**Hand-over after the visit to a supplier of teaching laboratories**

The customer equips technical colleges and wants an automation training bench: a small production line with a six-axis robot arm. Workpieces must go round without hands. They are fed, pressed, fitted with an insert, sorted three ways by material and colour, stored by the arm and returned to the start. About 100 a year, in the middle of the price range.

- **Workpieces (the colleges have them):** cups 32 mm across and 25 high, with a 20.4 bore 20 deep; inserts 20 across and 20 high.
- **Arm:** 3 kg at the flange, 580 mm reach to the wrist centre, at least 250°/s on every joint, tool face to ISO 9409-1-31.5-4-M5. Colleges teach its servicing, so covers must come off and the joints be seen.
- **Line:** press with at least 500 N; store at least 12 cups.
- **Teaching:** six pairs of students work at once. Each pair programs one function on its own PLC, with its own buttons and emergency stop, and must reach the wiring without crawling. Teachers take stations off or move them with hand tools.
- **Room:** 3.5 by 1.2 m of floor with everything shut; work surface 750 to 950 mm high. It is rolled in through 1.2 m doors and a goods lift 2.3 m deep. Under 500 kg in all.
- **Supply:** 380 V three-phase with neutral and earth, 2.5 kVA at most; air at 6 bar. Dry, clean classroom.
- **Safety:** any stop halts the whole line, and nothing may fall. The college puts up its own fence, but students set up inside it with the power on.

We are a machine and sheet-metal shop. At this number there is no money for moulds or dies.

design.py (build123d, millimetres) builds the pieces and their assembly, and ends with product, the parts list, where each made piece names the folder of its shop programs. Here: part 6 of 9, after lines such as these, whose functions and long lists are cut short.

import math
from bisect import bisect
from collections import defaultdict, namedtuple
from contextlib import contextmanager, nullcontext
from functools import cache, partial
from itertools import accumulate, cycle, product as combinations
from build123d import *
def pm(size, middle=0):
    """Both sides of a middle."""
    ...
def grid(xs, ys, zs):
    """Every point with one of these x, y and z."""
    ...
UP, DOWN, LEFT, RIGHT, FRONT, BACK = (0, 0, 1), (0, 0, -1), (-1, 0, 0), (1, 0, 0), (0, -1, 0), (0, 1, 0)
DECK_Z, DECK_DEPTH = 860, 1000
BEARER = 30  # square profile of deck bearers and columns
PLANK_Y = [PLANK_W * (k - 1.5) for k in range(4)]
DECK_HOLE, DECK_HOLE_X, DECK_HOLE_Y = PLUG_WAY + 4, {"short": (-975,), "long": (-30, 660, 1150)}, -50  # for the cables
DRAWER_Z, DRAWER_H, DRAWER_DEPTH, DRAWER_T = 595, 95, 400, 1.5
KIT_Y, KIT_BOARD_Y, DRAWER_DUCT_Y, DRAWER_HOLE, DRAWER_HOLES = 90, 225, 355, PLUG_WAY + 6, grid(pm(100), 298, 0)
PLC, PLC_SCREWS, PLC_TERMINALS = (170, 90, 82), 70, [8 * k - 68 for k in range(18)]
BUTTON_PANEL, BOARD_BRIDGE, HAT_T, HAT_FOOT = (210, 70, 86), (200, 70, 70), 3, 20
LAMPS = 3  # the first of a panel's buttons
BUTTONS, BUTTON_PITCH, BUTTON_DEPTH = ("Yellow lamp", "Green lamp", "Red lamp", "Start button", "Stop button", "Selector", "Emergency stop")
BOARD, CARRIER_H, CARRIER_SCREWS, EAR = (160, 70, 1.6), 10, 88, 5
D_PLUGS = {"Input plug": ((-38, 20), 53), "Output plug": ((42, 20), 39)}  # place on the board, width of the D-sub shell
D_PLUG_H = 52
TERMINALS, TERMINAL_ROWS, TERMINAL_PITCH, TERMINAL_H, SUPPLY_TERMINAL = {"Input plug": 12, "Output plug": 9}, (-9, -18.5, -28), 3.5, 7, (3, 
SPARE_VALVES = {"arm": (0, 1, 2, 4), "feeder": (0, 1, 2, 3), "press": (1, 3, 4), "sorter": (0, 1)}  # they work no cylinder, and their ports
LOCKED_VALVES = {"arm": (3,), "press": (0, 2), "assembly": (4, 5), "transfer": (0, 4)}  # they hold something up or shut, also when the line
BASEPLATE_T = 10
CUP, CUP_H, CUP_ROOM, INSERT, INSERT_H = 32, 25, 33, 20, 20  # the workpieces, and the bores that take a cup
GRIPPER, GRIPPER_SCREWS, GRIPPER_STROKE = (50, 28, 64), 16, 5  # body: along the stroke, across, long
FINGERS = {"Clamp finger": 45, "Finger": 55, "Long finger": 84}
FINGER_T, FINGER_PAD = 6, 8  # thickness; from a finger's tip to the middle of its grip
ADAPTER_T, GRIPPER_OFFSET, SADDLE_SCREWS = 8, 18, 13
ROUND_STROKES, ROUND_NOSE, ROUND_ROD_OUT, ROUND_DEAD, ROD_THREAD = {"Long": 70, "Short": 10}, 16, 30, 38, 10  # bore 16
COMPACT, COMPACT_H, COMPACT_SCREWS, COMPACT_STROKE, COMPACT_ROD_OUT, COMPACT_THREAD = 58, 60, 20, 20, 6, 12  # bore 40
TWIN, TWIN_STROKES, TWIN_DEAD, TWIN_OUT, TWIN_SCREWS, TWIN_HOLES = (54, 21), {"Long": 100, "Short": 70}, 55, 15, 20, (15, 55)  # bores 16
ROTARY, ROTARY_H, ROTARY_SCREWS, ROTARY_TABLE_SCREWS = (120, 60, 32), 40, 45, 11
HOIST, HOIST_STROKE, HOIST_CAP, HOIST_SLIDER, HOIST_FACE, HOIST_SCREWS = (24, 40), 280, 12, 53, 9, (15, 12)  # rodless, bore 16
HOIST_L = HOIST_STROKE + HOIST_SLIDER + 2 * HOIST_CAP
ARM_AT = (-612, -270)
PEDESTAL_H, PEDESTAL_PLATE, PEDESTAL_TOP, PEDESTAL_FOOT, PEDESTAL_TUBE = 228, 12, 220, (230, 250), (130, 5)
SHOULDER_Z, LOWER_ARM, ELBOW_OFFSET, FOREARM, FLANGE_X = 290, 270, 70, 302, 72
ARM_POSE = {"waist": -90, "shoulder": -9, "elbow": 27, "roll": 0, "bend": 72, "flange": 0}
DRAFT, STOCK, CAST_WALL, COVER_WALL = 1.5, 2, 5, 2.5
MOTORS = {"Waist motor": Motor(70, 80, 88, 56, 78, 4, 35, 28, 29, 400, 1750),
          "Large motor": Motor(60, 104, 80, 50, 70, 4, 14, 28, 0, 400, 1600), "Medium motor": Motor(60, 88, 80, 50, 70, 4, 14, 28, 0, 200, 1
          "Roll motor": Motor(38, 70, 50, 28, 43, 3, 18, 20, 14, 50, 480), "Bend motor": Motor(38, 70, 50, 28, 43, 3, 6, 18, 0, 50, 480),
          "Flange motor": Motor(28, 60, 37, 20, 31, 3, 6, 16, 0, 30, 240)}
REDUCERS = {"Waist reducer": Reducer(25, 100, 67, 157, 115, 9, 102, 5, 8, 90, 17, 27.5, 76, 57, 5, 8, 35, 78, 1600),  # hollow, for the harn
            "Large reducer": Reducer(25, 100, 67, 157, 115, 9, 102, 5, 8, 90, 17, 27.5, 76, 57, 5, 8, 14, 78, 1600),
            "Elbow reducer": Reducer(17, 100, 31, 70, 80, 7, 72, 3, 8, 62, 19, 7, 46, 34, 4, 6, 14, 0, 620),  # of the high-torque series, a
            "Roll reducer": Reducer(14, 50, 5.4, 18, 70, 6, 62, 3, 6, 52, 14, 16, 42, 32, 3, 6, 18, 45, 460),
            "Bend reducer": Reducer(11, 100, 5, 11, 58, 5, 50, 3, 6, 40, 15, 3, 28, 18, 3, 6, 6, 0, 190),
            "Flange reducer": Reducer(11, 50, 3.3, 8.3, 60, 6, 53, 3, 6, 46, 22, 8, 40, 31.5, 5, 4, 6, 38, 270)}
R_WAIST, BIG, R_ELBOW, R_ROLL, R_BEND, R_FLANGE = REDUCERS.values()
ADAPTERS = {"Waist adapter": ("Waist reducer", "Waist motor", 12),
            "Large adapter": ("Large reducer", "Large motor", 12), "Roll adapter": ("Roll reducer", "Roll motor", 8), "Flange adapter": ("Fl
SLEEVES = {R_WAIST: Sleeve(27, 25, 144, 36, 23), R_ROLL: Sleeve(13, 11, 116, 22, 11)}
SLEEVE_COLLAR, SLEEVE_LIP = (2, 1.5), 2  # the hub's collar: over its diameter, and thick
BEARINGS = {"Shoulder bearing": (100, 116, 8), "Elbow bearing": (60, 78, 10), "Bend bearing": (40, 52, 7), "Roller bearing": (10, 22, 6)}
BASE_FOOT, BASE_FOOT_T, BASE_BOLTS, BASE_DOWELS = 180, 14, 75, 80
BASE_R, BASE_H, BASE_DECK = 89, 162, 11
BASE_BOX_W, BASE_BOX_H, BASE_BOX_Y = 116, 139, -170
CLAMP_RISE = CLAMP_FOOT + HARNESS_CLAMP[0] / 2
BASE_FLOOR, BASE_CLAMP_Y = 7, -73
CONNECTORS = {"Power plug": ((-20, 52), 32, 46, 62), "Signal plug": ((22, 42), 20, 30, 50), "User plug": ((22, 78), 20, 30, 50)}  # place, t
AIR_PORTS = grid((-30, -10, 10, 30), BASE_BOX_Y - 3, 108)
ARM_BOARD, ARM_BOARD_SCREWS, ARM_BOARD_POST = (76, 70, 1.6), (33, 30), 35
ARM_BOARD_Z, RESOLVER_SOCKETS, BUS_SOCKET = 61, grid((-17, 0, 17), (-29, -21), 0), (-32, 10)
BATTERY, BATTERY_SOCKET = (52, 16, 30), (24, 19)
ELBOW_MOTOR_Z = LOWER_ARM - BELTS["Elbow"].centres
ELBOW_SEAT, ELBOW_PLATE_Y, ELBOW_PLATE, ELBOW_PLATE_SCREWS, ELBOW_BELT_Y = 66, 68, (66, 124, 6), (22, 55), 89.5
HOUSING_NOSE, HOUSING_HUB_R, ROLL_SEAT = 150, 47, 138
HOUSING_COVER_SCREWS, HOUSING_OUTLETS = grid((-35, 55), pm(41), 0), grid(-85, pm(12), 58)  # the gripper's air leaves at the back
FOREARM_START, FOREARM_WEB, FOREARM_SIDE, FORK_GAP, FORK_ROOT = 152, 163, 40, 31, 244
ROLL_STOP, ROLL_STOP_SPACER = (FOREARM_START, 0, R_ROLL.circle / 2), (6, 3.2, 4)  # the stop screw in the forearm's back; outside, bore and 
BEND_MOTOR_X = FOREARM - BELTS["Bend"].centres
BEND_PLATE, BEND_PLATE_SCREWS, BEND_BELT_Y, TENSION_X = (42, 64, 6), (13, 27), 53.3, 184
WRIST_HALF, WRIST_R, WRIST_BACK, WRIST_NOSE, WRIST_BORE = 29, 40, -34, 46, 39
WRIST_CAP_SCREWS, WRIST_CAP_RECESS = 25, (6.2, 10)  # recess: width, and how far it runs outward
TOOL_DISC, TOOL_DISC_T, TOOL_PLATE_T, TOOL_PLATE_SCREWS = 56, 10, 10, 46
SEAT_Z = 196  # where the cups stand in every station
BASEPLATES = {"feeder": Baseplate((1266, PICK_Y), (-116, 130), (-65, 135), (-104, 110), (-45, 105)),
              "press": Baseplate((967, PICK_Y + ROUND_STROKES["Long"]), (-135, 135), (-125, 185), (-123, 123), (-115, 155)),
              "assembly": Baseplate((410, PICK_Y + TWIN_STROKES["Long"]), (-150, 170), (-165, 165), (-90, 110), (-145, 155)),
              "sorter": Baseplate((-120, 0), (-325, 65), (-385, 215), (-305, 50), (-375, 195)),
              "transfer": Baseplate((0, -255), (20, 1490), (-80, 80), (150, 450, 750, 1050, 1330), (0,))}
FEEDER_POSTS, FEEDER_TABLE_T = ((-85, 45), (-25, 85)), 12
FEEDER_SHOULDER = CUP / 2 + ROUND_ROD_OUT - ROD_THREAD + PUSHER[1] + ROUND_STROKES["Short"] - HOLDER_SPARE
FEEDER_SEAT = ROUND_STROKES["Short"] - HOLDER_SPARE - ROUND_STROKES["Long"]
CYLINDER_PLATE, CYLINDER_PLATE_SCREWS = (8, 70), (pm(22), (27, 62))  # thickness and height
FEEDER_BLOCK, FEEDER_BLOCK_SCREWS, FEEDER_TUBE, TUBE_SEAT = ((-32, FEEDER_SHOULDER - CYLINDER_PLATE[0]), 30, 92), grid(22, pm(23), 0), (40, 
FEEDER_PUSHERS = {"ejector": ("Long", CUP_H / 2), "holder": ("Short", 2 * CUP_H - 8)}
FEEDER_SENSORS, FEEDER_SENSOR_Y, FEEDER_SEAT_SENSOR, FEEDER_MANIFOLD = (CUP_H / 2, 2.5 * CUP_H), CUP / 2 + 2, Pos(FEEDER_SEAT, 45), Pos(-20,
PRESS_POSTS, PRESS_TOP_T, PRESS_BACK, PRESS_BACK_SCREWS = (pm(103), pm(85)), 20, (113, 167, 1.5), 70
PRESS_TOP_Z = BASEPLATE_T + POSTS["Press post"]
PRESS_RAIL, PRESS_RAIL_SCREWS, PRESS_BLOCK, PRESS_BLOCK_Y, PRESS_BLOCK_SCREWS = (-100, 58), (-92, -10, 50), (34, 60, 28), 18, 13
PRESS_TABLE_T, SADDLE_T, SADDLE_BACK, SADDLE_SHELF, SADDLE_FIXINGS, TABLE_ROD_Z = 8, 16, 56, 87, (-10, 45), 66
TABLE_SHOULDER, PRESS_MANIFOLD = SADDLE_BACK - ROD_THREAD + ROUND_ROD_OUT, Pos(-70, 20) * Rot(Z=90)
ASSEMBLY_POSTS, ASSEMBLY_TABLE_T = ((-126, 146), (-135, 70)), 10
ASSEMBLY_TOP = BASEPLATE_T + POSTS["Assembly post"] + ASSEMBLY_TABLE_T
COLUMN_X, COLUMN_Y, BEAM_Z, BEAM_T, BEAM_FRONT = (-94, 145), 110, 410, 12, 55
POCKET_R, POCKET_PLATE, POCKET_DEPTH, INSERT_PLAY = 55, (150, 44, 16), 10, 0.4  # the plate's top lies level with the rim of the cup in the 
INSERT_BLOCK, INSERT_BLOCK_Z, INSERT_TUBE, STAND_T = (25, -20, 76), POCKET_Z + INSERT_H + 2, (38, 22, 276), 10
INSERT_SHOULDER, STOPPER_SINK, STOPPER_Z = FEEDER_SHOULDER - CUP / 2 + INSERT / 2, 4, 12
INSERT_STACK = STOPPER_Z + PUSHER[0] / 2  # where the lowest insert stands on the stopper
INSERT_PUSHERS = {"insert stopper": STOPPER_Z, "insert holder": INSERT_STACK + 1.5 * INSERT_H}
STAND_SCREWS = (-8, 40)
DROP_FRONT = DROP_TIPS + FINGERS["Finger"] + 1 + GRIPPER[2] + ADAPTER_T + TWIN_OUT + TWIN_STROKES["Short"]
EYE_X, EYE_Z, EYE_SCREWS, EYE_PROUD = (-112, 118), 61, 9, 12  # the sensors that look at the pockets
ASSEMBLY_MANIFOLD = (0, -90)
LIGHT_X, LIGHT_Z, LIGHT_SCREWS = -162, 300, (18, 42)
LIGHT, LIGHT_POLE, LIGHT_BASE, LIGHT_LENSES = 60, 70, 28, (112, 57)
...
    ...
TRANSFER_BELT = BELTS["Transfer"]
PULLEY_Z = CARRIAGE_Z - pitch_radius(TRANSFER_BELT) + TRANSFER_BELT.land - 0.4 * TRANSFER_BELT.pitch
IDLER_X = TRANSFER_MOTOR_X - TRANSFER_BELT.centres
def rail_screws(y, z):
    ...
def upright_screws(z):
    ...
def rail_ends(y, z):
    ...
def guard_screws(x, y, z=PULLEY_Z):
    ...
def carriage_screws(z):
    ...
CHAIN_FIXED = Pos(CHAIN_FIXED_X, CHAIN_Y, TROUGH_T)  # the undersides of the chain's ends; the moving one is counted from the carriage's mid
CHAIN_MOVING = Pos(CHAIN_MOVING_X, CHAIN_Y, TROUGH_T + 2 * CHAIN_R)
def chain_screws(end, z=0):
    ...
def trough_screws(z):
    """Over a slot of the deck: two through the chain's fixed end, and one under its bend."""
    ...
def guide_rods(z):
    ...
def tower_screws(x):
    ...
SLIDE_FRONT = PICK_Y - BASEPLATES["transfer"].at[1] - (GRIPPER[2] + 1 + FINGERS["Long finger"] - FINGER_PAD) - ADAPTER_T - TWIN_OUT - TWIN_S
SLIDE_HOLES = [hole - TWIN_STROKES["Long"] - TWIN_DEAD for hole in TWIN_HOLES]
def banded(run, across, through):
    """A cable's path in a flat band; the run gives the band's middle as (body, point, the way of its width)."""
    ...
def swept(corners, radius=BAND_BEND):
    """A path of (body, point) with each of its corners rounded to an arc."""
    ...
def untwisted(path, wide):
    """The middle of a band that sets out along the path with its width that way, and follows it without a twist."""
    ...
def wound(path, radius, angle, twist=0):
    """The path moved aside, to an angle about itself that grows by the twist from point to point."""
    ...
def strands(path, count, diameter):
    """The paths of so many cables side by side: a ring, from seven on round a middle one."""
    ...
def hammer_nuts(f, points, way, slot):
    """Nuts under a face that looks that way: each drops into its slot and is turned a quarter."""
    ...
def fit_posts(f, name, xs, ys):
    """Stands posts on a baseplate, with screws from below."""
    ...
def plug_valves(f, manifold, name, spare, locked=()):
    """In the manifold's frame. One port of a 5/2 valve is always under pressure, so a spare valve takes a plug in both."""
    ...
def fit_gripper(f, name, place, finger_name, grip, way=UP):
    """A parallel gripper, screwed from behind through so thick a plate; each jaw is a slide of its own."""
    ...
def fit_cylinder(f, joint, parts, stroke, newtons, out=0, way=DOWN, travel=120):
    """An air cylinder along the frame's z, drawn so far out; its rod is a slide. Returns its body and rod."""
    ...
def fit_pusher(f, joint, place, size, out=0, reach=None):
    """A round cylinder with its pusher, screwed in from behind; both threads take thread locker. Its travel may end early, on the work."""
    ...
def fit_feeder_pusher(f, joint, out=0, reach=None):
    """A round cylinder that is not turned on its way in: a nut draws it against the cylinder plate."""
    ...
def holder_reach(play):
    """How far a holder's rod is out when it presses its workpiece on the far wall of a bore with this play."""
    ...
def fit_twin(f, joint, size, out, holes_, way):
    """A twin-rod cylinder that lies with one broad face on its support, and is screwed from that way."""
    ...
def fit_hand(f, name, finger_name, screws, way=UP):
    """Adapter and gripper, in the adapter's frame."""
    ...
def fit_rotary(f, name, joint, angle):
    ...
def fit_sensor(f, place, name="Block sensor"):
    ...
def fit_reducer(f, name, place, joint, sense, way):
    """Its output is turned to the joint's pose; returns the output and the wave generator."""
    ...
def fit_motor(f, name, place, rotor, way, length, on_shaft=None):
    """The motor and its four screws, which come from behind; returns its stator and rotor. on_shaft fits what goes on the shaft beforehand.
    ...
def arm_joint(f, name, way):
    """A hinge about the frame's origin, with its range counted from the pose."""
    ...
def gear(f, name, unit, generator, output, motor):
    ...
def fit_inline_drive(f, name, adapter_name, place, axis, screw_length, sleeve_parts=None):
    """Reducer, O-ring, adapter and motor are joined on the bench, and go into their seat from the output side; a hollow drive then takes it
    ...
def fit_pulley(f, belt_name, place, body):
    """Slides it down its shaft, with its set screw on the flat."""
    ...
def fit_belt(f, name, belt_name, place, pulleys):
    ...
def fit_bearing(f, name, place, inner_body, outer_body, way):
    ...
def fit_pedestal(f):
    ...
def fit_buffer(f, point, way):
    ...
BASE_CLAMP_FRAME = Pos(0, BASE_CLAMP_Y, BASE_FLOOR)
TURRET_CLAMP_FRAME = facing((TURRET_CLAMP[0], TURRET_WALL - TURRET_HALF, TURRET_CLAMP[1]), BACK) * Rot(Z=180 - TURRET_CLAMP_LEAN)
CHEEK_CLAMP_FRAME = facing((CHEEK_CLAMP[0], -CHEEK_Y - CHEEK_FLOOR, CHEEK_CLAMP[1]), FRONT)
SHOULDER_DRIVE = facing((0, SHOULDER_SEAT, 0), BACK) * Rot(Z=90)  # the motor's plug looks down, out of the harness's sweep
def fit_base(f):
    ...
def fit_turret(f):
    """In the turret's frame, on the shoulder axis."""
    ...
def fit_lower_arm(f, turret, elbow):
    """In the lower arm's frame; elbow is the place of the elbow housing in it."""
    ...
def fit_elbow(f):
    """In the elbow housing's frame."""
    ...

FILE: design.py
def fit_forearm(f, wrist_place):
    """In the forearm's frame, on the roll axis."""
    with f.group("forearm", RIGHT, 100):
        forearm = f.put("Forearm")
        f.screws(4, 10, [ROLL_STOP], LEFT)
    f.screws(R_ROLL.out_screw, 12, output_screws(R_ROLL, (FOREARM_WEB, 0, 0), RIGHT), RIGHT, then=[(200, 0, 0)])
    back = FOREARM_SIDE + R_BEND.thick
    with f.at(wrist_place, "bend"):
        f.put("Wrist", way=RIGHT)
    with f.at(Pos(FOREARM)):
        arm_joint(f, "bend", BACK)
        f.joint("bend rotor", "hinge", (0, 0, 0), BACK)
        output, generator = fit_reducer(f, "Bend reducer", facing((0, back, 0), FRONT), "bend", -1, BACK)
        f.screws(R_BEND.screw, 10, flange_screws(R_BEND, (0, back, 0), BACK), BACK)
        driven = fit_pulley(f, "Bend", facing((0, BEND_BELT_Y, 0), BACK), "bend rotor")
        _, outer = fit_bearing(f, "Bend", facing((0, -FOREARM_SIDE, 0), BACK), "bend", "roll", FRONT)
        f.join(outer, forearm, "press")
    with f.at(wrist_place, "bend"):
        f.screws(R_BEND.out_screw, 10, output_screws(R_BEND, (0, back - output_face(R_BEND) - 6, 0), BACK), FRONT, then=[(0, -70, 0)])
        f.put("Wrist journal", facing((0, -FOREARM_SIDE, 0), BACK), FRONT, 30)
        f.screws(3, 20, journal_screws(-FOREARM_SIDE - 3), FRONT)
    f.joint("bend motor", "hinge", (BEND_MOTOR_X, 0, 0), BACK)
    place = facing((BEND_MOTOR_X, FOREARM_SIDE, 0), BACK)
    with f.group("bend motor", BACK, 100):
        f.put("Bend motor plate", place)
        motor = fit_motor(f, "Bend motor", place, "bend motor", DOWN, 10)
        driver = fit_pulley(f, "Bend", facing((BEND_MOTOR_X, BEND_BELT_Y, 0), BACK), "bend motor")
    f.screws(3, 10, bend_plate_screws(FOREARM_SIDE + BEND_PLATE[2]), BACK)
    f.put("Tension block", (TENSION_X, FOREARM_SIDE, 0), BACK, 30)
    f.screws(3, 10, grid(TENSION_X, FOREARM_SIDE + 6, pm(9)), BACK)
    f.screws(3, 18, [(TENSION_X - 4, FOREARM_SIDE + 3, 0)], LEFT)
    fit_belt(f, "bend", "Bend", side_plane(BEND_BELT_Y).location * Pos(FOREARM, 0) * Rot(Z=90), [driver, driven])
    gear(f, "bend", R_BEND, generator, output, motor)
    for way, turn in ((BACK, 0), (FRONT, 180)):
        f.put("Forearm cover", Rot(X=turn), way, 40)
        f.screws(3, 8, forearm_cover_screws(way[1] * (FOREARM_SIDE + 3)), way, then=[Vector(way) * 20])


def fit_wrist(f):
    """In the wrist's frame, on the bend axis."""
    arm_joint(f, "flange", RIGHT)
    flange = fit_inline_drive(f, "flange", "Flange adapter", facing((WRIST_NOSE, 0, 0), RIGHT), RIGHT, 12)
    f.put("Wrist cap", way=LEFT, travel=30)
    f.screws(3, 8, grid(WRIST_BACK - 3, 0, pm(WRIST_CAP_SCREWS)), LEFT, then=[(-20, 0, 0)])
    f.tools.append({"on": flange, "at": f.point((FLANGE_X, 0, 0)), "payload_kg": 3})
    with f.at(facing((FLANGE_X, 0, 0), LEFT), "flange"):
        with f.group("tool disc", DOWN):  # the pin is pressed in on the bench, and slides into the robot's flange
            disc = f.put("Tool disc")
            f.join(f.put("Diamond pin", (R_FLANGE.out_circle / 2, 0, 0), travel=20), disc, "press")
        f.screws(R_FLANGE.out_screw, 12, output_screws(R_FLANGE, (0, 0, 5.5 - TOOL_DISC_T), UP), DOWN)
        under = -TOOL_DISC_T - TOOL_PLATE_T
        with f.group("arm gripper", DOWN):
            f.put("Tool plate", (0, 0, -TOOL_DISC_T))
            fit_gripper(f, "arm", Pos(Z=under) * Rot(X=180), "Finger", TOOL_PLATE_T - 5)
        f.screws(4, 18, grid(0, pm(TOOL_PLATE_SCREWS / 2), under), DOWN)


def fit_arm(f):
    """Returns the frame of each link, for the harness. The reducers' screws are class 12.9, and every screw in the arm takes thread locker."""
    frames = {"frame": Pos(*ARM_AT, DECK_Z + PEDESTAL_H)}
    frames["waist"] = frames["frame"] * Pos(Z=SHOULDER_Z) * Rot(Z=90 + ARM_POSE["waist"])
    frames["shoulder"] = frames["waist"] * Rot(Y=ARM_POSE["shoulder"])
    elbow, wrist = Pos(Z=LOWER_ARM) * Rot(Y=ARM_POSE["elbow"]), Pos(FOREARM) * Rot(Y=ARM_POSE["bend"])
    frames["elbow"] = frames["shoulder"] * elbow
    frames["roll"] = frames["elbow"] * Pos(Z=ELBOW_OFFSET) * Rot(X=ARM_POSE["roll"])
    frames["bend"] = frames["flange"] = frames["roll"] * wrist
    with f.at(Pos(*ARM_AT, DECK_Z)):
        fit_pedestal(f)
    with f.group("arm"):
        with f.at(frames["frame"]):
            fit_base(f)
            arm_joint(f, "waist", UP)
            fit_inline_drive(f, "waist", "Waist adapter", Pos(Z=BASE_H), UP, 16, ("Waist sleeve", "Waist sleeve hub", "Waist sleeve seal", "Waist sleeve bush"))
        with f.at(frames["waist"], "waist"):
            turret = fit_turret(f)
        with f.at(frames["shoulder"], "shoulder"):
            fit_lower_arm(f, turret, elbow)
        with f.at(frames["elbow"], "elbow"):
            fit_elbow(f)
        with f.at(frames["roll"], "roll"):
            fit_forearm(f, wrist)
        with f.at(frames["bend"], "bend"):
            fit_wrist(f)
    with f.at(frames["frame"]):
        for p in grid(pm(BASE_BOLTS), pm(BASE_BOLTS), BASE_FOOT_T - STOCK):
            f.screws(10, 25, [p], UP, then=[(2 * p[0], 0, 0)])
    return frames


def station_frame(station):
    return Pos(*BASEPLATES[station].at, DECK_Z)


@contextmanager
def station(f, name):
    """A station is built on its baseplate aside, then screwed to the deck."""
    with f.at(station_frame(name)):
        hammer_nuts(f, deck_screws(name, 0), UP, RIGHT)
        with f.group(name, UP, 700):
            f.put(f"{name.capitalize()} baseplate")
            yield
        for p in deck_screws(name, BASEPLATE_T):
            f.screws(5, 16, [p], UP, then=[(0, 0, 50), (0, math.copysign(40, p[1]), 0), (0, 0, 700)])


def fit_manifold(f, name, place, spare=(), locked=()):
    with f.at(place):
        manifold = f.put(name)
        f.screws(5, 12, manifold_fixings(name, Pos(Z=EAR)), UP)
        plug_valves(f, manifold, name, spare, locked)


FEEDER_FRAMES = {joint: facing((FEEDER_SHOULDER, 0, z), LEFT) * Rot(Z=-90) for joint, (_, z) in FEEDER_PUSHERS.items()}


def fit_feeder(f):
    _, half, height = FEEDER_BLOCK
    fit_manifold(f, "Small manifold", Pos(Z=BASEPLATE_T) * FEEDER_MANIFOLD, SPARE_VALVES["feeder"])
    fit_posts(f, "Feeder post", *FEEDER_POSTS)
    with f.at(Pos(Z=SEAT_Z)):
        table = f.put("Feeder table")
        f.screws(5, 20, grid(*FEEDER_POSTS, 0), UP, "Sunk screw")
        for pin in f.puts("Dowel 6x12", seat_pins(-7)):
            f.join(pin, table, "press")
        fit_sensor(f, FEEDER_SEAT_SENSOR)
        f.put("Feeder block")
        f.screws(5, 20, lifted(FEEDER_BLOCK_SCREWS, DOWN, FEEDER_TABLE_T), DOWN, then=[(0, 0, -20), (0, -150, 0)])
        play = CUP_ROOM - CUP
        with f.group("feeder cylinders", RIGHT, 60):
            f.put("Cylinder plate", (FEEDER_BLOCK[0][1], 0, 0))
            fit_feeder_pusher(f, "ejector")
            holder = fit_feeder_pusher(f, "holder", holder_reach(play), holder_reach(play))
        f.screws(5, 16, grid(FEEDER_SHOULDER, *CYLINDER_PLATE_SCREWS), RIGHT)
        f.puts("Barrel sensor", [facing((0, FEEDER_SENSOR_Y, z), FRONT) for z in FEEDER_SENSORS], BACK, 30)
        f.put("Feeder tube", (0, 0, height - TUBE_SEAT))
        f.screws(4, 10, [(0, half, height - TUBE_SEAT / 2)], BACK, "Set screw")
        xs = [FEEDER_SEAT, -play / 2] + [0] * 5  # the first cup has been pushed out to its seat, while the holder clamps the second
        cups = [f.put("Black cup" if k > 3 else "White cup", (x, 0, k * CUP_H), UP, 300) for k, x in enumerate(xs)]
        f.stops.append({"joint": "holder", "at": 0, "between": [holder, cups[1]]})


TABLE_FRAME, PUNCH_FRAME = facing((0, TABLE_SHOULDER, TABLE_ROD_Z), FRONT), Pos(Z=PRESS_TOP_Z + PRESS_TOP_T) * Rot(X=180)

def fit_press(f):
    stroke = ROUND_STROKES["Long"]
    fit_manifold(f, "Small manifold", Pos(Z=BASEPLATE_T) * PRESS_MANIFOLD, SPARE_VALVES["press"], LOCKED_VALVES["press"])
    f.step([f.copy("Table rail", (0, 0, BASEPLATE_T)), f.copy("Table block", (0, -stroke, BASEPLATE_T), "press table")])
    f.screws(4, 18, grid(0, PRESS_RAIL_SCREWS, BASEPLATE_T + 10), UP)
    with f.at(Pos(0, -stroke), "press table"):
        with f.group("press saddle"):
            f.put("Press saddle")
            f.put("Press table", (0, 0, TABLE_Z), DOWN)
            f.screws(5, 16, grid(0, SADDLE_FIXINGS, TABLE_Z), DOWN, "Sunk screw")
        f.screws(4, 12, press_block_screws(TABLE_Z + PRESS_TABLE_T), UP)
        with f.at(Pos(0, -GRIPPER_OFFSET, SADDLE_SHELF)):
            fit_hand(f, "press", "Clamp finger", grid(0, pm(SADDLE_SCREWS, GRIPPER_OFFSET), ADAPTER_T), FRONT)
    f.put("Table cylinder stand")
    f.screws(5, 20, table_stand_screws(0), DOWN, "Sunk screw")
    with f.at(TABLE_FRAME):
        fit_cylinder(f, "press table", ("Long round cylinder", "Long round rod"), stroke, 86, stroke)
    fit_posts(f, "Press post", *PRESS_POSTS)
    top = PRESS_TOP_Z + PRESS_TOP_T
    with f.group("press head"):
        f.put("Press head", (0, 0, PRESS_TOP_Z))
        with f.at(PUNCH_FRAME):
            fit_cylinder(f, "punch", ("Compact cylinder", "Compact rod"), COMPACT_STROKE, 630)
            f.put("Punch", (0, 0, COMPACT_ROD_OUT), body="punch")
        f.screws(5, 30, compact_screws(PRESS_TOP_Z), DOWN)
    f.screws(5, 30, grid(*PRESS_POSTS, top), UP, "Sunk screw")
    f.put("Press back", way=BACK)
    f.screws(4, 8, press_back_screws(PRESS_BACK[2], PRESS_TOP_Z), BACK, "Button screw")


INSERT_FRAMES = {joint: facing((0, INSERT_SHOULDER - sink, z), FRONT) * Rot(Z=-90) for (joint, z), sink in zip(INSERT_PUSHERS.items(), (STOPPER_SINK, 0))}


def fit_assembly_table(f):
    """On the table's top."""
    under = -ASSEMBLY_TABLE_T
    f.put("Assembly table")
    f.put("Nest", NEST_AT)
    f.screws(5, 20, [(*NEST_AT, under)], DOWN, "Sunk screw")
    fit_manifold(f, "Small manifold", Pos(*ASSEMBLY_MANIFOLD, under) * Rot(X=180), locked=LOCKED_VALVES["assembly"])
    fit_rotary(f, "Rotary", "turntable", 180)
    with f.at(Pos(Z=ROTARY_H), "turntable"):
        plate = f.put("Pocket plate")
        f.screws(5, 22, rotary_table_screws(POCKET_PLATE[2]), UP, "Sunk screw")
        for insert in f.puts("Insert", grid(pm(POCKET_R), 0, POCKET_PLATE[2] - POCKET_DEPTH)):
            f.join(insert, plate, "rests")
    for x in EYE_X:
        with f.at(Pos(x) * Rot(Z=180 * (x < 0))):
            f.put("Eye bracket")
            f.screws(4, 12, eye_screws(0, HAT_T), UP)
            f.put("Barrel sensor", facing((-EYE_PROUD, 0, EYE_Z), LEFT), RIGHT, 30)
    f.put("Magazine stand", (STAND_X, 0, -ASSEMBLY_TOP))
    f.screws(5, 20, grid(STAND_X, STAND_SCREWS, under), DOWN)
    with f.at(Pos(-POCKET_R, 0, INSERT_BLOCK_Z - ASSEMBLY_TOP)):
        half, _, height = INSERT_BLOCK
        f.put("Magazine block")
        f.screws(5, 20, insert_block_screws(-half - STAND_T, 0), LEFT)
        play = INSERT_TUBE[1] - INSERT
        fit_pusher(f, "insert stopper", INSERT_FRAMES["insert stopper"], "Short", ROUND_STROKES["Short"])
        stack = [f.put("Insert", (0, -play / 2 * (k == 1), INSERT_STACK + k * INSERT_H)) for k in range(4)]  # the second is clamped, so that the lowest can fall
        holder = fit_pusher(f, "insert holder", INSERT_FRAMES["insert holder"], "Short", holder_reach(play), holder_reach(play))
        f.put("Magazine tube", (0, 0, height - TUBE_SEAT))
        f.screws(4, 6, [(half, 0, height - TUBE_SEAT / 2)], RIGHT, "Set screw")
        f.stops.append({"joint": "insert holder", "at": 0, "between": [holder, stack[1]]})


REACH_FRAME = facing((POCKET_R, REACH_FRONT, REACH_Z), FRONT)
DROP_FRAME = facing((POCKET_R, GRIPPER_OFFSET, DROP_FRONT), DOWN)


def fit_assembly(f):
    fit_posts(f, "Assembly post", *ASSEMBLY_POSTS)
    with f.at(Pos(Z=ASSEMBLY_TOP)):
        with f.group("assembly table"):
            fit_assembly_table(f)
        f.screws(5, 20, grid(*ASSEMBLY_POSTS, 0), UP, "Sunk screw")
    f.puts("Column", grid(COLUMN_X, COLUMN_Y, BASEPLATE_T))
    f.screws(8, 25, grid(COLUMN_X, COLUMN_Y, 0), DOWN, "Sunk screw")
    with f.at(Pos(COLUMN_X[0] - BEARER / 2, COLUMN_Y, LIGHT_Z)):
        points = grid(0, 0, [-z for z in LIGHT_SCREWS])
        hammer_nuts(f, points, LEFT, UP)
        f.put("Light bracket", way=LEFT)
        f.screws(5, 12, lifted(points, LEFT, EAR), LEFT)
    lens = LIGHT_Z + LIGHT_POLE + LIGHT_BASE
    f.step([f.copy(name, (LIGHT_X, COLUMN_Y, z)) for name, z in (("Light base", LIGHT_Z), ("Light green lens", lens), ("Light top lens", lens + LIGHT_LENSES[0]))])
    with f.group("pick and place", UP, 300):
        f.put("Beam", (0, 0, BEAM_Z))
        with f.at(REACH_FRAME):
            fit_twin(f, "reach", "Long", 0, [-z for z in TWIN_HOLES], BACK)
        with f.at(body="reach"):
            f.put("Drop plate", (POCKET_R, DROP_Y, REACH_Z), FRONT)
            f.screws(4, 16, grid(pm(TWIN_SCREWS, POCKET_R), DROP_Y, REACH_Z), FRONT, "Sunk screw")
            with f.at(DROP_FRAME):
                fit_twin(f, "drop", "Short", 0, [-z for z in TWIN_HOLES], BACK)
        with f.at(DROP_FRAME * Pos(Z=TWIN_OUT), "drop"):
            fit_hand(f, "assembly", "Insert finger", grid(pm(TWIN_SCREWS), 0, ADAPTER_T))
    f.screws(8, 25, grid(COLUMN_X, COLUMN_Y, BEAM_Z + BEAM_T), UP, "Sunk screw")


def fit_conveyor(f):
    """Returns the drive roller."""
    drive_y, idler_y = ROLLER_Y
    width = BEARINGS["Roller bearing"][2]
    f.put("Conveyor bed")
    f.puts("Conveyor leg", grid(0, CONVEYOR_LEG_Y, 0), DOWN)
    drive = f.put("Drive roller", facing((0, drive_y, ROLLER_Z), RIGHT), FRONT, body="conveyor")
    with f.group("idler roller", BACK):
        idler = f.put("Idler roller", facing((0, idler_y, ROLLER_Z), RIGHT), body="idler roller")
        rings = [fit_bearing(f, "Roller", facing((way[0] * (ROLLER_W / 2 - width), idler_y, ROLLER_Z), way), "frame", "idler roller", way) for way in (LEFT, RIGHT)]
        f.put("Idler axle", facing((0, idler_y, ROLLER_Z), RIGHT), RIGHT)
    belt = f.copy("Conveyor belt", facing((0, 0, ROLLER_Z), RIGHT) * Rot(Z=-90))
    f.order.append({"put": [belt], "in_place": "wound"})
    for way, (_, outer) in zip((LEFT, RIGHT), rings):
        f.join(outer, idler, "press")
        side = f.put("Conveyor side", (SIDE_GAP if way is RIGHT else -SIDE_X, 0, 0), way)
        inner, outer = fit_bearing(f, "Roller", facing((way[0] * SIDE_GAP, drive_y, ROLLER_Z), way), "conveyor", "frame", way)
        f.join(inner, drive, "press")
        f.join(outer, side, "press")
        f.screws(5, 16, [(way[0] * SIDE_X, BED_END_SCREW, BED_SCREW_Z)] + grid(way[0] * SIDE_X, CONVEYOR_LEG_Y, CONVEYOR_LEG_SCREW[1]), way)
    f.screws(4, 40, grid(pm(SIDE_X - SIDE_T / 2), SIDE_Y[1], ROLLER_Z), BACK)  # they tighten the belt
    f.joint("conveyor", "hinge", (0, drive_y, ROLLER_Z), LEFT)
    f.joint("idler roller", "hinge", (0, idler_y, ROLLER_Z), LEFT)
    f.couples.append({"follows": "idler roller", "drive": "conveyor", "between": [idler, drive], "belt": belt})
    return drive


PUSHER_FRAMES = {f"pusher {k}": facing((SIDE_X + PUSHER_BAR[0], y, PUSHER_Z), LEFT) * Rot(Z=180) for k, y in enumerate(CHUTE_Y, 1)}


def fit_sorter(f):
    y = ROLLER_Y[0]
    fit_manifold(f, "Large manifold", Pos(Z=BASEPLATE_T) * SORTER_MANIFOLD, SPARE_VALVES["sorter"])
    with f.group("conveyor"):
        roller = fit_conveyor(f)
    f.put("Coupling", facing((COUPLING_X[0], y, ROLLER_Z), RIGHT), LEFT, 40, "conveyor")
    _, hub = f.unit(["Encoder case", ("Encoder hub", "conveyor")], facing((SIDE_X, y, ROLLER_Z), RIGHT), RIGHT, 40)
    f.screws(3, 8, grid(SIDE_X + 2, y, pm(ENCODER_SCREWS, ROLLER_Z)), RIGHT, then=[(50, 0, 0)])
    for piece in ("Motor stand", "Motor gusset", "Chute end"):
        f.put(piece)
    f.screws(5, 20, sum(sorter_fixings(0), []), DOWN, "Sunk screw")
    face = GEARMOTOR_X + MOTOR_STAND[0]
    f.screws(5, 20, [(face, GUSSET_Y, BASEPLATE_T + 25)], RIGHT)
    case, _, shaft = f.unit(["Gearmotor case", "Gearmotor terminal box", ("Gearmotor shaft", "conveyor")], (GEARMOTOR_X, y, ROLLER_Z), LEFT, 60)
    f.screws(5, 20, gearmotor_screws(face, y, ROLLER_Z), RIGHT, then=[(0, -60, 0)])
    with f.at(body="conveyor"):
        f.screws(4, 8, [(COUPLING_X[0] + x, y, ROLLER_Z + tip + 8) for x, tip in zip(COUPLING_SCREWS, (4.5, 3.5))], UP, "Set screw")
    f.join(hub, roller, "clamp")
    f.drive("conveyor", [case, shaft], 1.5, 2, 780)
    with f.group("entry sensor"):
        f.put("Sensor bar")
        with f.at(ENTRY_SENSOR):
            fit_sensor(f, Location())
    f.screws(3, 12, sensor_screws(BAR_FOOT * Pos(Z=SENSOR_BAR[1])), UP)
    f.puts("Chute", grid(-SIDE_X, CHUTE_Y, BED_Z[1]))
    f.screws(5, 20, grid(-SIDE_X - CHUTE_T, CHUTE_Y, BED_SCREW_Z), LEFT, "Button screw", then=[(0, 0, -60), (0, 300, 0)])
    f.screws(5, 10, grid(CHUTE_END + CHUTE_T, CHUTE_Y, BED_SCREW_Z), RIGHT, "Button screw", then=[(0, 0, -40), (0, 300, 0)])
    f.puts("Sensor arch", grid(0, ARCH_Y, 0))
    f.screws(5, 20, grid(SIDE_X + EAR, ARCH_Y, BED_SCREW_Z), RIGHT)
    f.put("Inductive sensor", facing((0, ARCH_Y[0], INDUCTIVE_Z), DOWN))  # for the material
    f.put("Barrel sensor", facing((0, ARCH_Y[1], ARCH_SENSOR_Z), DOWN))  # for the colour
    f.put("Pusher bar", (SIDE_X, 0, 0), RIGHT)
    f.screws(5, 55, grid(SIDE_X + PUSHER_BAR[0], PUSHER_BAR_SCREWS, BED_SCREW_Z), RIGHT)
    for joint, place in PUSHER_FRAMES.items():
        fit_pusher(f, joint, place, "Long")


LIFT_Z = CARRIAGE_Z + CARRIAGE[2] + COMPACT_H + COMPACT_ROD_OUT + COMPACT_STROKE
TOWER_Z = LIFT_Z + LIFT_PLATE[2] + ROTARY_H
SLIDER_Z = TOWER_FOOT_T + HOIST_L - HOIST_CAP - HOIST_SLIDER / 2
LIFT_FRAME = Pos(Z=CARRIAGE_Z + CARRIAGE[2] + COMPACT_H) * Rot(Z=90)
SLIDE_FRAME = facing((0, SLIDE_FRONT, SLIDER_Z - SLIDE_DROP), BACK)


def fit_tower(f):
    """On the swivel's table."""
    with f.group("hoist"):
        f.put("Tower foot")
        hoist = f.step([f.copy("Hoist cylinder", (*HOIST_AT, TOWER_FOOT_T)), f.copy("Hoist slider", (*HOIST_AT, SLIDER_Z), "hoist")])
        f.screws(5, 16, hoist_foot_screws(*HOIST_AT, 0), DOWN, "Sunk screw")
        f.put("Lock valve", (*HOIST_AT, TOWER_FOOT_T), FRONT, 30)
    f.screws(5, 14, rotary_table_screws(TOWER_FOOT_T), UP, "Sunk screw")
    f.joint("hoist", "slide", (*HOIST_AT, SLIDER_Z), DOWN, (0, HOIST_STROKE))
    f.drive("hoist", hoist, 100, 120, 300)
    stroke = TWIN_STROKES["Long"]
    with f.at(body="hoist"):
        f.put("Hoist bracket", (0, 0, SLIDER_Z), LEFT)
        f.screws(4, 12, hoist_slider_screws(HOIST_AT[0] - HOIST_FACE - HOIST_BRACKET[3], HOIST_AT[1], SLIDER_Z), LEFT)
        with f.at(SLIDE_FRAME):
            fit_twin(f, "slide", "Long", stroke, SLIDE_HOLES, FRONT)
    with f.at(SLIDE_FRAME * Pos(Z=TWIN_OUT + stroke), "slide"):
        fit_hand(f, "transfer", "Long finger", grid(pm(TWIN_SCREWS), 0, ADAPTER_T))
        f.tools.append({"on": f.bodies["slide"][-1], "at": f.point((0, GRIPPER_OFFSET, ADAPTER_T + GRIPPER[2] + 1 + FINGERS["Long finger"] - FINGER_PAD)), "payload_kg": 0.2})
    f.put("Tower hood", way=FRONT, travel=200)
    for way in (LEFT, RIGHT):
        f.screws(3, 8, tower_screws(way[0] * TOWER_HALF), way, "Button screw")


def fit_drag_chain(f):
    """In a frame on the deck, under the carriage's middle."""
    f.put("Chain bracket", way=FRONT, travel=30)
    f.screws(4, 10, grid(CHAIN_BRACKET_SCREWS, -CARRIAGE[1] - HAT_T, CARRIAGE_Z + CARRIAGE[2] / 2), FRONT)
    with f.at(Pos(-CARRIAGE_X), "frame"):
        hammer_nuts(f, trough_screws(0), UP, RIGHT)
        f.put("Chain trough", travel=30)
        f.round_about((0, -50, 0), (0, 0, 100))
        f.screws(5, 8, trough_screws(TROUGH_T)[-1:], UP, "Button screw")
        f.step([f.copy("Drag chain", CHAIN_FIXED), f.copy("Chain end", CHAIN_FIXED), f.copy("Chain end", Pos(CARRIAGE_X) * CHAIN_MOVING, "transfer")], UP, 30)
        f.round_about((0, -50, 0), (0, 0, 150))
        f.screws(5, 10, chain_screws(CHAIN_FIXED, CHAIN_TONGUE[1]), UP, "Button screw")
    f.screws(5, 8, chain_screws(CHAIN_MOVING, CHAIN_TONGUE[1]), UP, "Button screw")


def fit_carriage(f):
    """In a frame on the deck, under the carriage's middle."""
    top = CARRIAGE_Z + CARRIAGE[2]
    with f.group("carriage"):
        f.put("Carriage", (0, 0, CARRIAGE_Z))
        with f.at(LIFT_FRAME):
            fit_cylinder(f, "lift", ("Compact cylinder", "Compact rod"), COMPACT_STROKE, 630, COMPACT_STROKE, UP)
        f.screws(5, 20, compact_screws(CARRIAGE_Z), DOWN, "Sunk screw")
    f.screws(6, 20, carriage_screws(top), UP, "Sunk screw")
    f.screws(5, 20, grid(CLAMP_X, pm(CLAMP_SCREWS), top), UP)
    fit_drag_chain(f)
    for x in pm(GUIDE_X):
        guide = f.put("Lift guide", (x, 0, top))
        for bush in f.puts("Guide bush", grid(x, pm(GUIDE_ROD_Y), top + COMPACT_H - GUIDE_BUSH[1])):
            f.join(bush, guide, "press")
    f.screws(5, 70, grid(pm(GUIDE_X), pm(GUIDE_SCREWS), top + COMPACT_H), UP)
    with f.at(Pos(Z=LIFT_Z), "lift"):
        f.puts("Guide rod", guide_rods(0))
        f.put("Lift plate")
        f.screws(5, 25, guide_rods(LIFT_PLATE[2]), UP, "Sunk screw")
        with f.at(Pos(Z=LIFT_PLATE[2])):
            fit_rotary(f, "Swivel", "swivel", 90)
    with f.at(Pos(Z=TOWER_Z), "swivel"):
        fit_tower(f)


def fit_hub_pulley(f):
    """In the motor's frame; it then passes through the motor plate's bore."""
    radius = TRANSFER_BELT.bore / 2
    with f.at(Pos(Z=UPRIGHT_Y[1]), "transfer rotor"):
        f.put("Transfer pulley", travel=30)
        for point, way in hub_screws(radius - shaft_flat(2 * radius) + 8, radius + 8):
            f.screws(4, 8, [point], way, "Set screw")


def fit_transfer(f):
    hammer_nuts(f, deck_screws("transfer", 0), UP, RIGHT)
    f.joint("transfer", "slide", (CARRIAGE_X, 0, CARRIAGE_Z), RIGHT, (-TRAVEL, 0))
    f.joint("transfer rotor", "hinge", (TRANSFER_MOTOR_X, 0, PULLEY_Z), BACK)
    f.joint("transfer idler", "hinge", (IDLER_X, 0, PULLEY_Z), BACK)
    with f.group("transfer base"):
        f.put("Transfer base")
        f.put("Transfer motor plate")
        f.screws(4, 16, upright_screws(0), DOWN, "Sunk screw")
        motor = fit_motor(f, "Medium motor", facing((TRANSFER_MOTOR_X, UPRIGHT_Y[1], PULLEY_Z), FRONT), "transfer rotor", DOWN, 12, fit_hub_pulley)
        f.put("Idler bracket", (IDLER_X, 0, 0))
        f.screws(5, 16, grid(IDLER_X, IDLER_SCREWS, BASEPLATE_T + 8), UP)
        _, idler = f.unit(["Idler stud", ("Idler pulley", "transfer idler")], facing((IDLER_X, 0, PULLEY_Z), FRONT), FRONT, 30)
        for place in LIMIT_SENSORS:
            fit_sensor(f, Pos(Z=BASEPLATE_T) * place, "Limit sensor")
        for y in pm(RAIL_Y):
            f.step([f.copy("Round rail", (0, y, BASEPLATE_T))] + [f.copy("Rail block", (x, y, BASEPLATE_T), "transfer") for x in pm(RAIL_BLOCK_X, CARRIAGE_X)])
        f.screws(5, 12, rail_screws(pm(RAIL_Y), BASEPLATE_T + 4), UP)
    f.screws(5, 16, deck_screws("transfer", BASEPLATE_T), UP)
    clamp = f.put("Belt clamp", (CARRIAGE_X + CLAMP_X, 0, CARRIAGE_Z - 0.4 * TRANSFER_BELT.pitch), body="transfer")
    belt = f.copy("Transfer belt", side_plane(0).location * Pos(TRANSFER_MOTOR_X, PULLEY_Z) * Rot(Z=90))
    f.order.append({"put": [belt], "in_place": "wound"})
    for x in (IDLER_X, TRANSFER_MOTOR_X):
        f.put("Pulley guard", (x, UPRIGHT_Y[0], PULLEY_Z), FRONT, 30)
        f.screws(4, 35, guard_screws(x, UPRIGHT_Y[0] - GUARD[2]), FRONT)
    for point, way in rail_ends(-RAIL_Y, BASEPLATE_T):  # 3 mm past the limit sensors
        fit_buffer(f, point, way)
    pulley_ = "Transfer pulley-1"
    f.couples.append({"follows": "transfer rotor", "drive": "transfer", "ratio": 360 / (TRANSFER_BELT.teeth * TRANSFER_BELT.pitch), "between": [pulley_, clamp], "belt": belt})
    f.couples.append({"follows": "transfer idler", "drive": "transfer rotor", "between": [idler, pulley_], "belt": belt})
    f.drive("transfer", motor, 53, 160, 300, brake=True)  # 0.64 and 1.91 N m on the pulley
    with f.at(Pos(CARRIAGE_X), "transfer"):
        fit_carriage(f)


def fit_stations(f):
    for name, fit in (("feeder", fit_feeder), ("press", fit_press), ("assembly", fit_assembly), ("sorter", fit_sorter)):
        with station(f, name):
            fit(f)
    with f.at(station_frame("transfer")):
        fit_transfer(f)


# ---------------------------------------------------------------- Cables and tubes
def motor_plug(f, name, place, way=DOWN, length=8):
    """A cable's end on the back of a motor's plug, or on its front."""
    motor = MOTORS[name]
    with f.at(place):
        return f.stubs([(0.55 * motor.frame, 0, 1 - motor.length if way is DOWN else -0.84 * motor.length)], way, length)[0]


def inline_plug(f, adapter_name, place, *more):
    reducer, motor, thickness = ADAPTERS[adapter_name]
    return motor_plug(f, motor, place * Pos(Z=-REDUCERS[reducer].rear - thickness), *more)


def through_clamp(f, place, reach):
    """The corners before and behind a harness clamp, between which the band runs straight."""
    with f.at(place):
        return f.path(*grid(0, (-reach[0], reach[1]), CLAMP_RISE))


def nearest(f, run, point):
    """Which of a band's points lies next to this one."""
    return min(range(len(run)), key=lambda k: (run[k][1] - Vector(f.point(point))).length)

def lay_harness(f, links):
    """A power and a resolver cable to each motor, and the gripper's two tubes and its switch's lead, held by a clamp in the base, the turret and the lower arm.
    Waist: the band lies loose on the axis, in the sleeve, and twists by 165 degrees each way over the 300 mm between two clamps; no bend rolls along it.
    Shoulder: it leaves the turret over the motor, in the middle of the range, and lies in an S under the arm's cover, which pays out either way."""
    on = lambda body: f.at(links[body], body)
    ending = lambda wide, stub: [(body, p, Vector(f.way(wide))) for body, p in stub[::-1]]
    branches = {}
    with on("frame"):
        (x, z), *_ = CONNECTORS["Power plug"]
        pins = f.stubs(circle((x, BASE_BOX_Y + 9, z), BACK, 16, 6), BACK, 4)
        past_board = f.path((x, -149, 74), (-14, -149, 102), (-8, -139, 120))
        heads = [pin + strand for pin, strand in zip(pins, strands(past_board, 6, MOTOR_CABLES["waist"]))]
        air = [f.path((x, y + 14, z), (x, y + 20, z + 1.5), (x / 2, -136, 123)) for x, y, z in AIR_PORTS[:2]]
        mouth = BASE_H + output_face(R_WAIST) - SLEEVE_LIP - SLEEVES[R_WAIST].length
        _, behind = through_clamp(f, BASE_CLAMP_FRAME, (0, 11))
        corners = f.path((0, -116, 122), (0, -85, 121), (0, -106, BASE_FLOOR + CLAMP_RISE)) + [behind] + f.path((0, 0, mouth - 25), (0, 0, mouth + 12))
        trunk = untwisted(swept(corners), f.way(LEFT))
        first = nearest(f, trunk, (0, BASE_CLAMP_Y, BASE_FLOOR + CLAMP_RISE))
        down, trunk = trunk[:first], trunk[first:]
        trunk += [point for k in (1, 2, 3) for point in f.band(Vector(LEFT).rotate(Axis.Z, ARM_POSE["waist"] * k / 4), (0, 0, mouth + 12 + 30 * k))]
        branches["waist"] = f.band(RIGHT, (44, -48, 106), (42, -16, 100)) + ending(BACK, inline_plug(f, "Waist adapter", Pos(Z=BASE_H), UP, 22))
        y = BASE_BOX_Y + ARM_BOARD_POST + ARM_BOARD[2] + 6
        pairs = f.stubs([(-u, y, ARM_BOARD_Z + v) for u, v, _ in RESOLVER_SOCKETS], BACK, 10)
        heads[0] += f.path((14, -112, 124), (34, -80, 114))
        pairs[0] += f.path((26, -100, 42), (40, -86, 74), (46, -70, 98))
        u, v = BATTERY_SOCKET
        for x, finish in zip(pm(1, -u), (RED, BLACK)):
            f.cable(1.5, finish, f.path((x, y, ARM_BOARD_Z + v), (x, y + 5, ARM_BOARD_Z + v + 3), (x + 4, y + 6, ARM_BOARD_Z + v + 9), (x + 6, y + 6, ARM_BOARD_Z + ARM_BOARD_SCREWS[1] + 4)))
        (x, z), (u, v) = CONNECTORS["Signal plug"][0], BUS_SOCKET
        f.cable(LEAD, WHITE, f.path((x, BASE_BOX_Y + 9, z), (x + 4, -151, z + 4), (45, -140, 66), (44, -120, 70), (-u + 2, y + 9, ARM_BOARD_Z + v), (-u, y, ARM_BOARD_Z + v)))
        x, z = CONNECTORS["User plug"][0]
        user = f.path((x, BASE_BOX_Y + 9, z), (x, -150, z + 6), (x - 4, -146, 106), (11, -136, 123))
    with on("waist"):
        z, top = BASE_H + output_face(R_WAIST) - SHOULDER_Z, MOTORS["Large motor"].frame / 2 + 7
        trunk += f.band(BACK, (0, 0, z - 8))
        cuts = {"shoulder": len(trunk)}
        branches["shoulder"] = untwisted(swept(f.path((2, 7, z + 10), (8, 4, -62), (4, -26, -36), (0, -60, -33))), f.way(LEFT))
        branches["shoulder"] += ending(LEFT, inline_plug(f, "Large adapter", SHOULDER_DRIVE, UP, 12))
        corners = f.path((0, 0, z), (0, 0, z + 16)) + through_clamp(f, TURRET_CLAMP_FRAME, (16, 12)) + f.path((-46, -24, 0), (-47, -19, 41), (0, -22, top), (0, -87, top))
    with on("shoulder"):
        corners += f.path((-41, -87, 46), (-37, -87, 98), (29, -86, 100), (29, -84, 149)) + through_clamp(f, CHEEK_CLAMP_FRAME, (38, 12))
        trunk += untwisted(swept(corners), trunk[-1][2])
        cuts["elbow"] = nearest(f, trunk, (-13, -87, 99)) + 1
        branches["elbow"] = untwisted(swept(f.path((8, -78, 98), (32, -77, 98), (32, -77, 136), (-7, -77, 131), (-4, -46, ELBOW_MOTOR_Z + 2), (20, -38, ELBOW_MOTOR_Z)), CABLE_BEND), f.way(UP))
        branches["elbow"] += ending(DOWN, motor_plug(f, "Medium motor", facing((0, ELBOW_PLATE_Y, ELBOW_MOTOR_Z), BACK)))
        trunk += f.band((-1, 1, 0), (-2, -85, 226)) + f.band(LEFT, (0, -88, 247), (0, -80, 266))
    with on("elbow"):
        trunk += f.band(LEFT, (0, -58, 0), (0, -28, 6), (-6, -10, 38))
        branches["roll"] = f.band(UP, (8, 14, 64)) + ending(UP, inline_plug(f, "Roll adapter", facing((ROLL_SEAT, 0, ELBOW_OFFSET), RIGHT), DOWN, 14))
        through = f.band(BACK, (6, -2, 64), (30, 0, ELBOW_OFFSET), (90, 0, ELBOW_OFFSET), (140, 0, ELBOW_OFFSET))
        outlets = [f.path((-35, y / 2, z), (x + 15, y, z), (x - 1, y, z), (x - 9, y, z + 14)) for x, y, z in HOUSING_OUTLETS]
        over_top = f.path((-90, 6, 95), (-85, 6, 122), (-64, 6, 131), (0, 6, 132), (90, 6, 131), (130, 6, 121))
    with on("roll"):
        through += f.band(BACK, (157, 0, 0), (168, -1, 0), (182, -15, 0)) + f.band((1, 1, 0), (191, -31, 0), (203, -46, 0))
        branches["bend"] = f.band(UP, (220, -49, 0)) + ending(UP, motor_plug(f, "Bend motor", facing((BEND_MOTOR_X, FOREARM_SIDE, 0), BACK)))
        branches["flange"] = f.band(UP, (250, -50, 0), (286, -53, 0))
        over_top += f.path((165, 8, 49), (215, 12, 48))
        coil = f.path((240, 14, 60), (262, 52, 58), (274, 84, 20), (290, 86, -30))
    with on("bend"):
        branches["flange"] += f.band(UP, (-3, -43, 0), (-5, -27, 0), (-13, -17, 0), (-32, -16.7, 0), (-42, -6, 0), (-42, 7, 0))
        branches["flange"] += ending(UP, inline_plug(f, "Flange adapter", facing((WRIST_NOSE, 0, 0), RIGHT), DOWN, 7))
    with on("flange"):
        coil += f.path((100, 80, -38), (158, 70, -38))
        round_gripper = f.path((152, 50, -8), (138, 34, 18))
        ports, (switch,) = gripper_ends(f, facing((FLANGE_X, 0, 0), LEFT) * Pos(Z=-TOOL_DISC_T - TOOL_PLATE_T) * Rot(X=180), "flange")
    in_sleeve = {"bend": ((-2.2, 0), (0, 3.1)), "flange": ((2.2, 0), (0, -3.1))}
    for (axis, power), *starts in zip(MOTOR_CABLES.items(), heads, pairs):
        for k, (start, diameter, aside) in enumerate(zip(starts, (power, RESOLVER_CABLE), (-RESOLVER_CABLE / 2, power / 2))):
            lead_in = down if k == 0 else []  # the resolvers' cables join the band at its first clamp
            way = banded(lead_in + trunk, *BAND[axis][k])[:len(lead_in) + cuts.get(axis, len(trunk))] if axis in BAND else []
            way += banded(through, *in_sleeve[axis][k]) if axis in in_sleeve else []
            f.cable(diameter, BLACK, start + way + banded(branches[axis], aside, 0))
    fine = [(body, a + (b - a) * (k / n)) for (body, a), (_, b) in zip(coil, coil[1:]) for n in [round(4 * (b - a).length / COIL_PITCH)] for k in range(n)]
    for k, top in enumerate(strands(over_top, 2, TUBE)):
        f.cable(TUBE, BLACK, air[k] + banded(down + trunk, *BAND["air"][k]) + outlets[k] + top + wound(fine, COIL_R, 180 * k, 90) + strands(round_gripper, 2, TUBE)[k] + ports[k][::-1])
    apart = (TUBE + LEAD) / 2  # the switch's lead leaves the cover beside the first tube, and lies inside its turns in the spiral
    with on("elbow"):
        outlet = [(body, p + Vector(f.way(BACK)) * apart) for body, p in outlets[0]]
    f.cable(LEAD, BLACK, user + banded(down + trunk, *BAND["switch"]) + outlet + wound(over_top, apart, 90) + wound(fine, COIL_R - apart, 0, 90) + wound(round_gripper, apart, 90) + switch[::-1])


def terminals(f, plug_name, count):
    """Cable ends on the first signal terminals of a board, in its carrier's frame."""
    first = D_PLUGS[plug_name][0][0] - TERMINAL_PITCH * (TERMINALS[plug_name] - 1) / 2
    return f.stubs(grid([first + TERMINAL_PITCH * k for k in range(count)], TERMINAL_ROWS[1], CARRIER_H + BOARD[2] + TERMINAL_H), UP, 14)


def hoods(f):
    """Cable ends on a board's two D-sub hoods."""
    return f.stubs([(*at, CARRIER_H + BOARD[2] + D_PLUG_H) for at, _ in D_PLUGS.values()], UP, 20)


def supply_terminal(f):
    return f.stubs([(*SUPPLY_TERMINAL, CARRIER_H + BOARD[2] + TERMINAL_H)], UP, 14)


def wire_buttons(f, backs, length):
    """A wire loops from each button's second terminal to the next; returns the ends of the signal leads, and last that wire's."""
    common = f.stubs(lifted(backs, FRONT, 3), DOWN, 6)
    for first, second in zip(common, common[1:]):
        f.cable(LEAD, RED, first + second[::-1])
    return f.stubs(lifted(backs, BACK, 2), DOWN, length) + f.stubs(lifted(backs[:1], FRONT, 3), DOWN, length)


def stop_ends(f, back, length, way):
    """The leads of an emergency stop's two break contacts, each along the way: those that come in, and those that go on."""
    x, y, z = back
    ends = f.stubs(grid(pm(STOP_TERMINALS, x), pm(STOP_TERMINALS, y), z), DOWN, length)
    leads = [end + strand for end, strand in zip(ends, strands(way, len(ends), LEAD))]
    return leads[:2], leads[2:]


Kit = namedtuple("Kit", "hoods supply bus spare pulses stop")  # the cable ends that leave a kit


def wire_kit(f, plc, panel_x, board_x):
    """In its drawer's frame. The PLC's supply and inputs lie along its back, and take the buttons and the board's input plug. Its outputs lie along
    its front: their common is bridged to 24 V, and they switch the three lamps and the board's output plug, and so the valves and the signal tower."""
    top = DRAWER_T + PLC[2]
    front, row = pm(PLC[1] / 2 - 8, KIT_Y)
    screws, outputs = [f.stubs(grid([plc + x for x in PLC_TERMINALS], y, top - 10), UP, 18) for y in (row, front)]
    with f.at(Pos(panel_x, KIT_Y, DRAWER_T)):
        *backs, last = button_places(BUTTON_PANEL[2] - BUTTON_DEPTH)
        leads = wire_buttons(f, backs, 22)
        stop = stop_ends(f, last, 12, f.path((last[0], 22, 38), (last[0], 50, 50), (last[0], 60, 110)))
    lamps, buttons = leads[:LAMPS], leads[LAMPS:]
    f.loom(LEAD, [BLUE] * (len(buttons) - 1) + [RED], buttons, f.path((panel_x, row + 15, 25), (panel_x - 90, row + 32, 35), (plc + 62, row + 32, 70)), screws[-len(buttons):])
    f.loom(LEAD, [BLUE], lamps, f.path((panel_x - 60, front + 10, 22), (panel_x - 100, front - 18, 30), (plc + 62, front - 22, 75)), outputs[-LAMPS - 1:-1])
    f.cable(LEAD, RED, screws[0] + f.path((plc + PLC_TERMINALS[0] - 10, KIT_Y, top + 14)) + outputs[0][::-1])
    with f.at(Pos(board_x, KIT_BOARD_Y, DRAWER_T + BOARD_BRIDGE[2])):
        ends = terminals(f, "Input plug", 1) + supply_terminal(f) + terminals(f, "Output plug", 1)
        plugs = hoods(f) + [supply_terminal(f)[0] + f.path((SUPPLY_TERMINAL[0], SUPPLY_TERMINAL[1] + 20, 75))]
    for screw, end in zip((screws[3], screws[6], outputs[9] + f.path((plc + PLC_TERMINALS[10], KIT_Y, top + 24))), ends):
        f.cable(TUBE, WHITE, screw + end[::-1])
    hole = min(DRAWER_HOLES, key=lambda p: abs(p[0] - board_x - 100))
    down = strands(f.path((hole[0], hole[1] - 4, 85), (*hole[:2], 10), (*hole[:2], -25)), 3, MULTICORE)
    arches = [f.path(((board_x + at[0] + hole[0]) / 2, hole[1] - 16, 155)) for at in [at for at, _ in D_PLUGS.values()] + [SUPPLY_TERMINAL]]
    return Kit([a + b + c for a, b, c in zip(plugs, arches, down)], screws[:2], f.stubs(grid((plc - 70, plc - 56), KIT_Y, top), UP, 14), screws[2], outputs[-1], stop)


def deck_hole(f, bench, k, front=False, aside=0):
    """Up through the deck."""
    x, y = DECK_HOLE_X[bench][k] + aside, PLANK_Y[0 if front else -1] + DECK_HOLE_Y
    return f.path((x, y, DECK_Z - 55), (x, y, DECK_Z + 6))
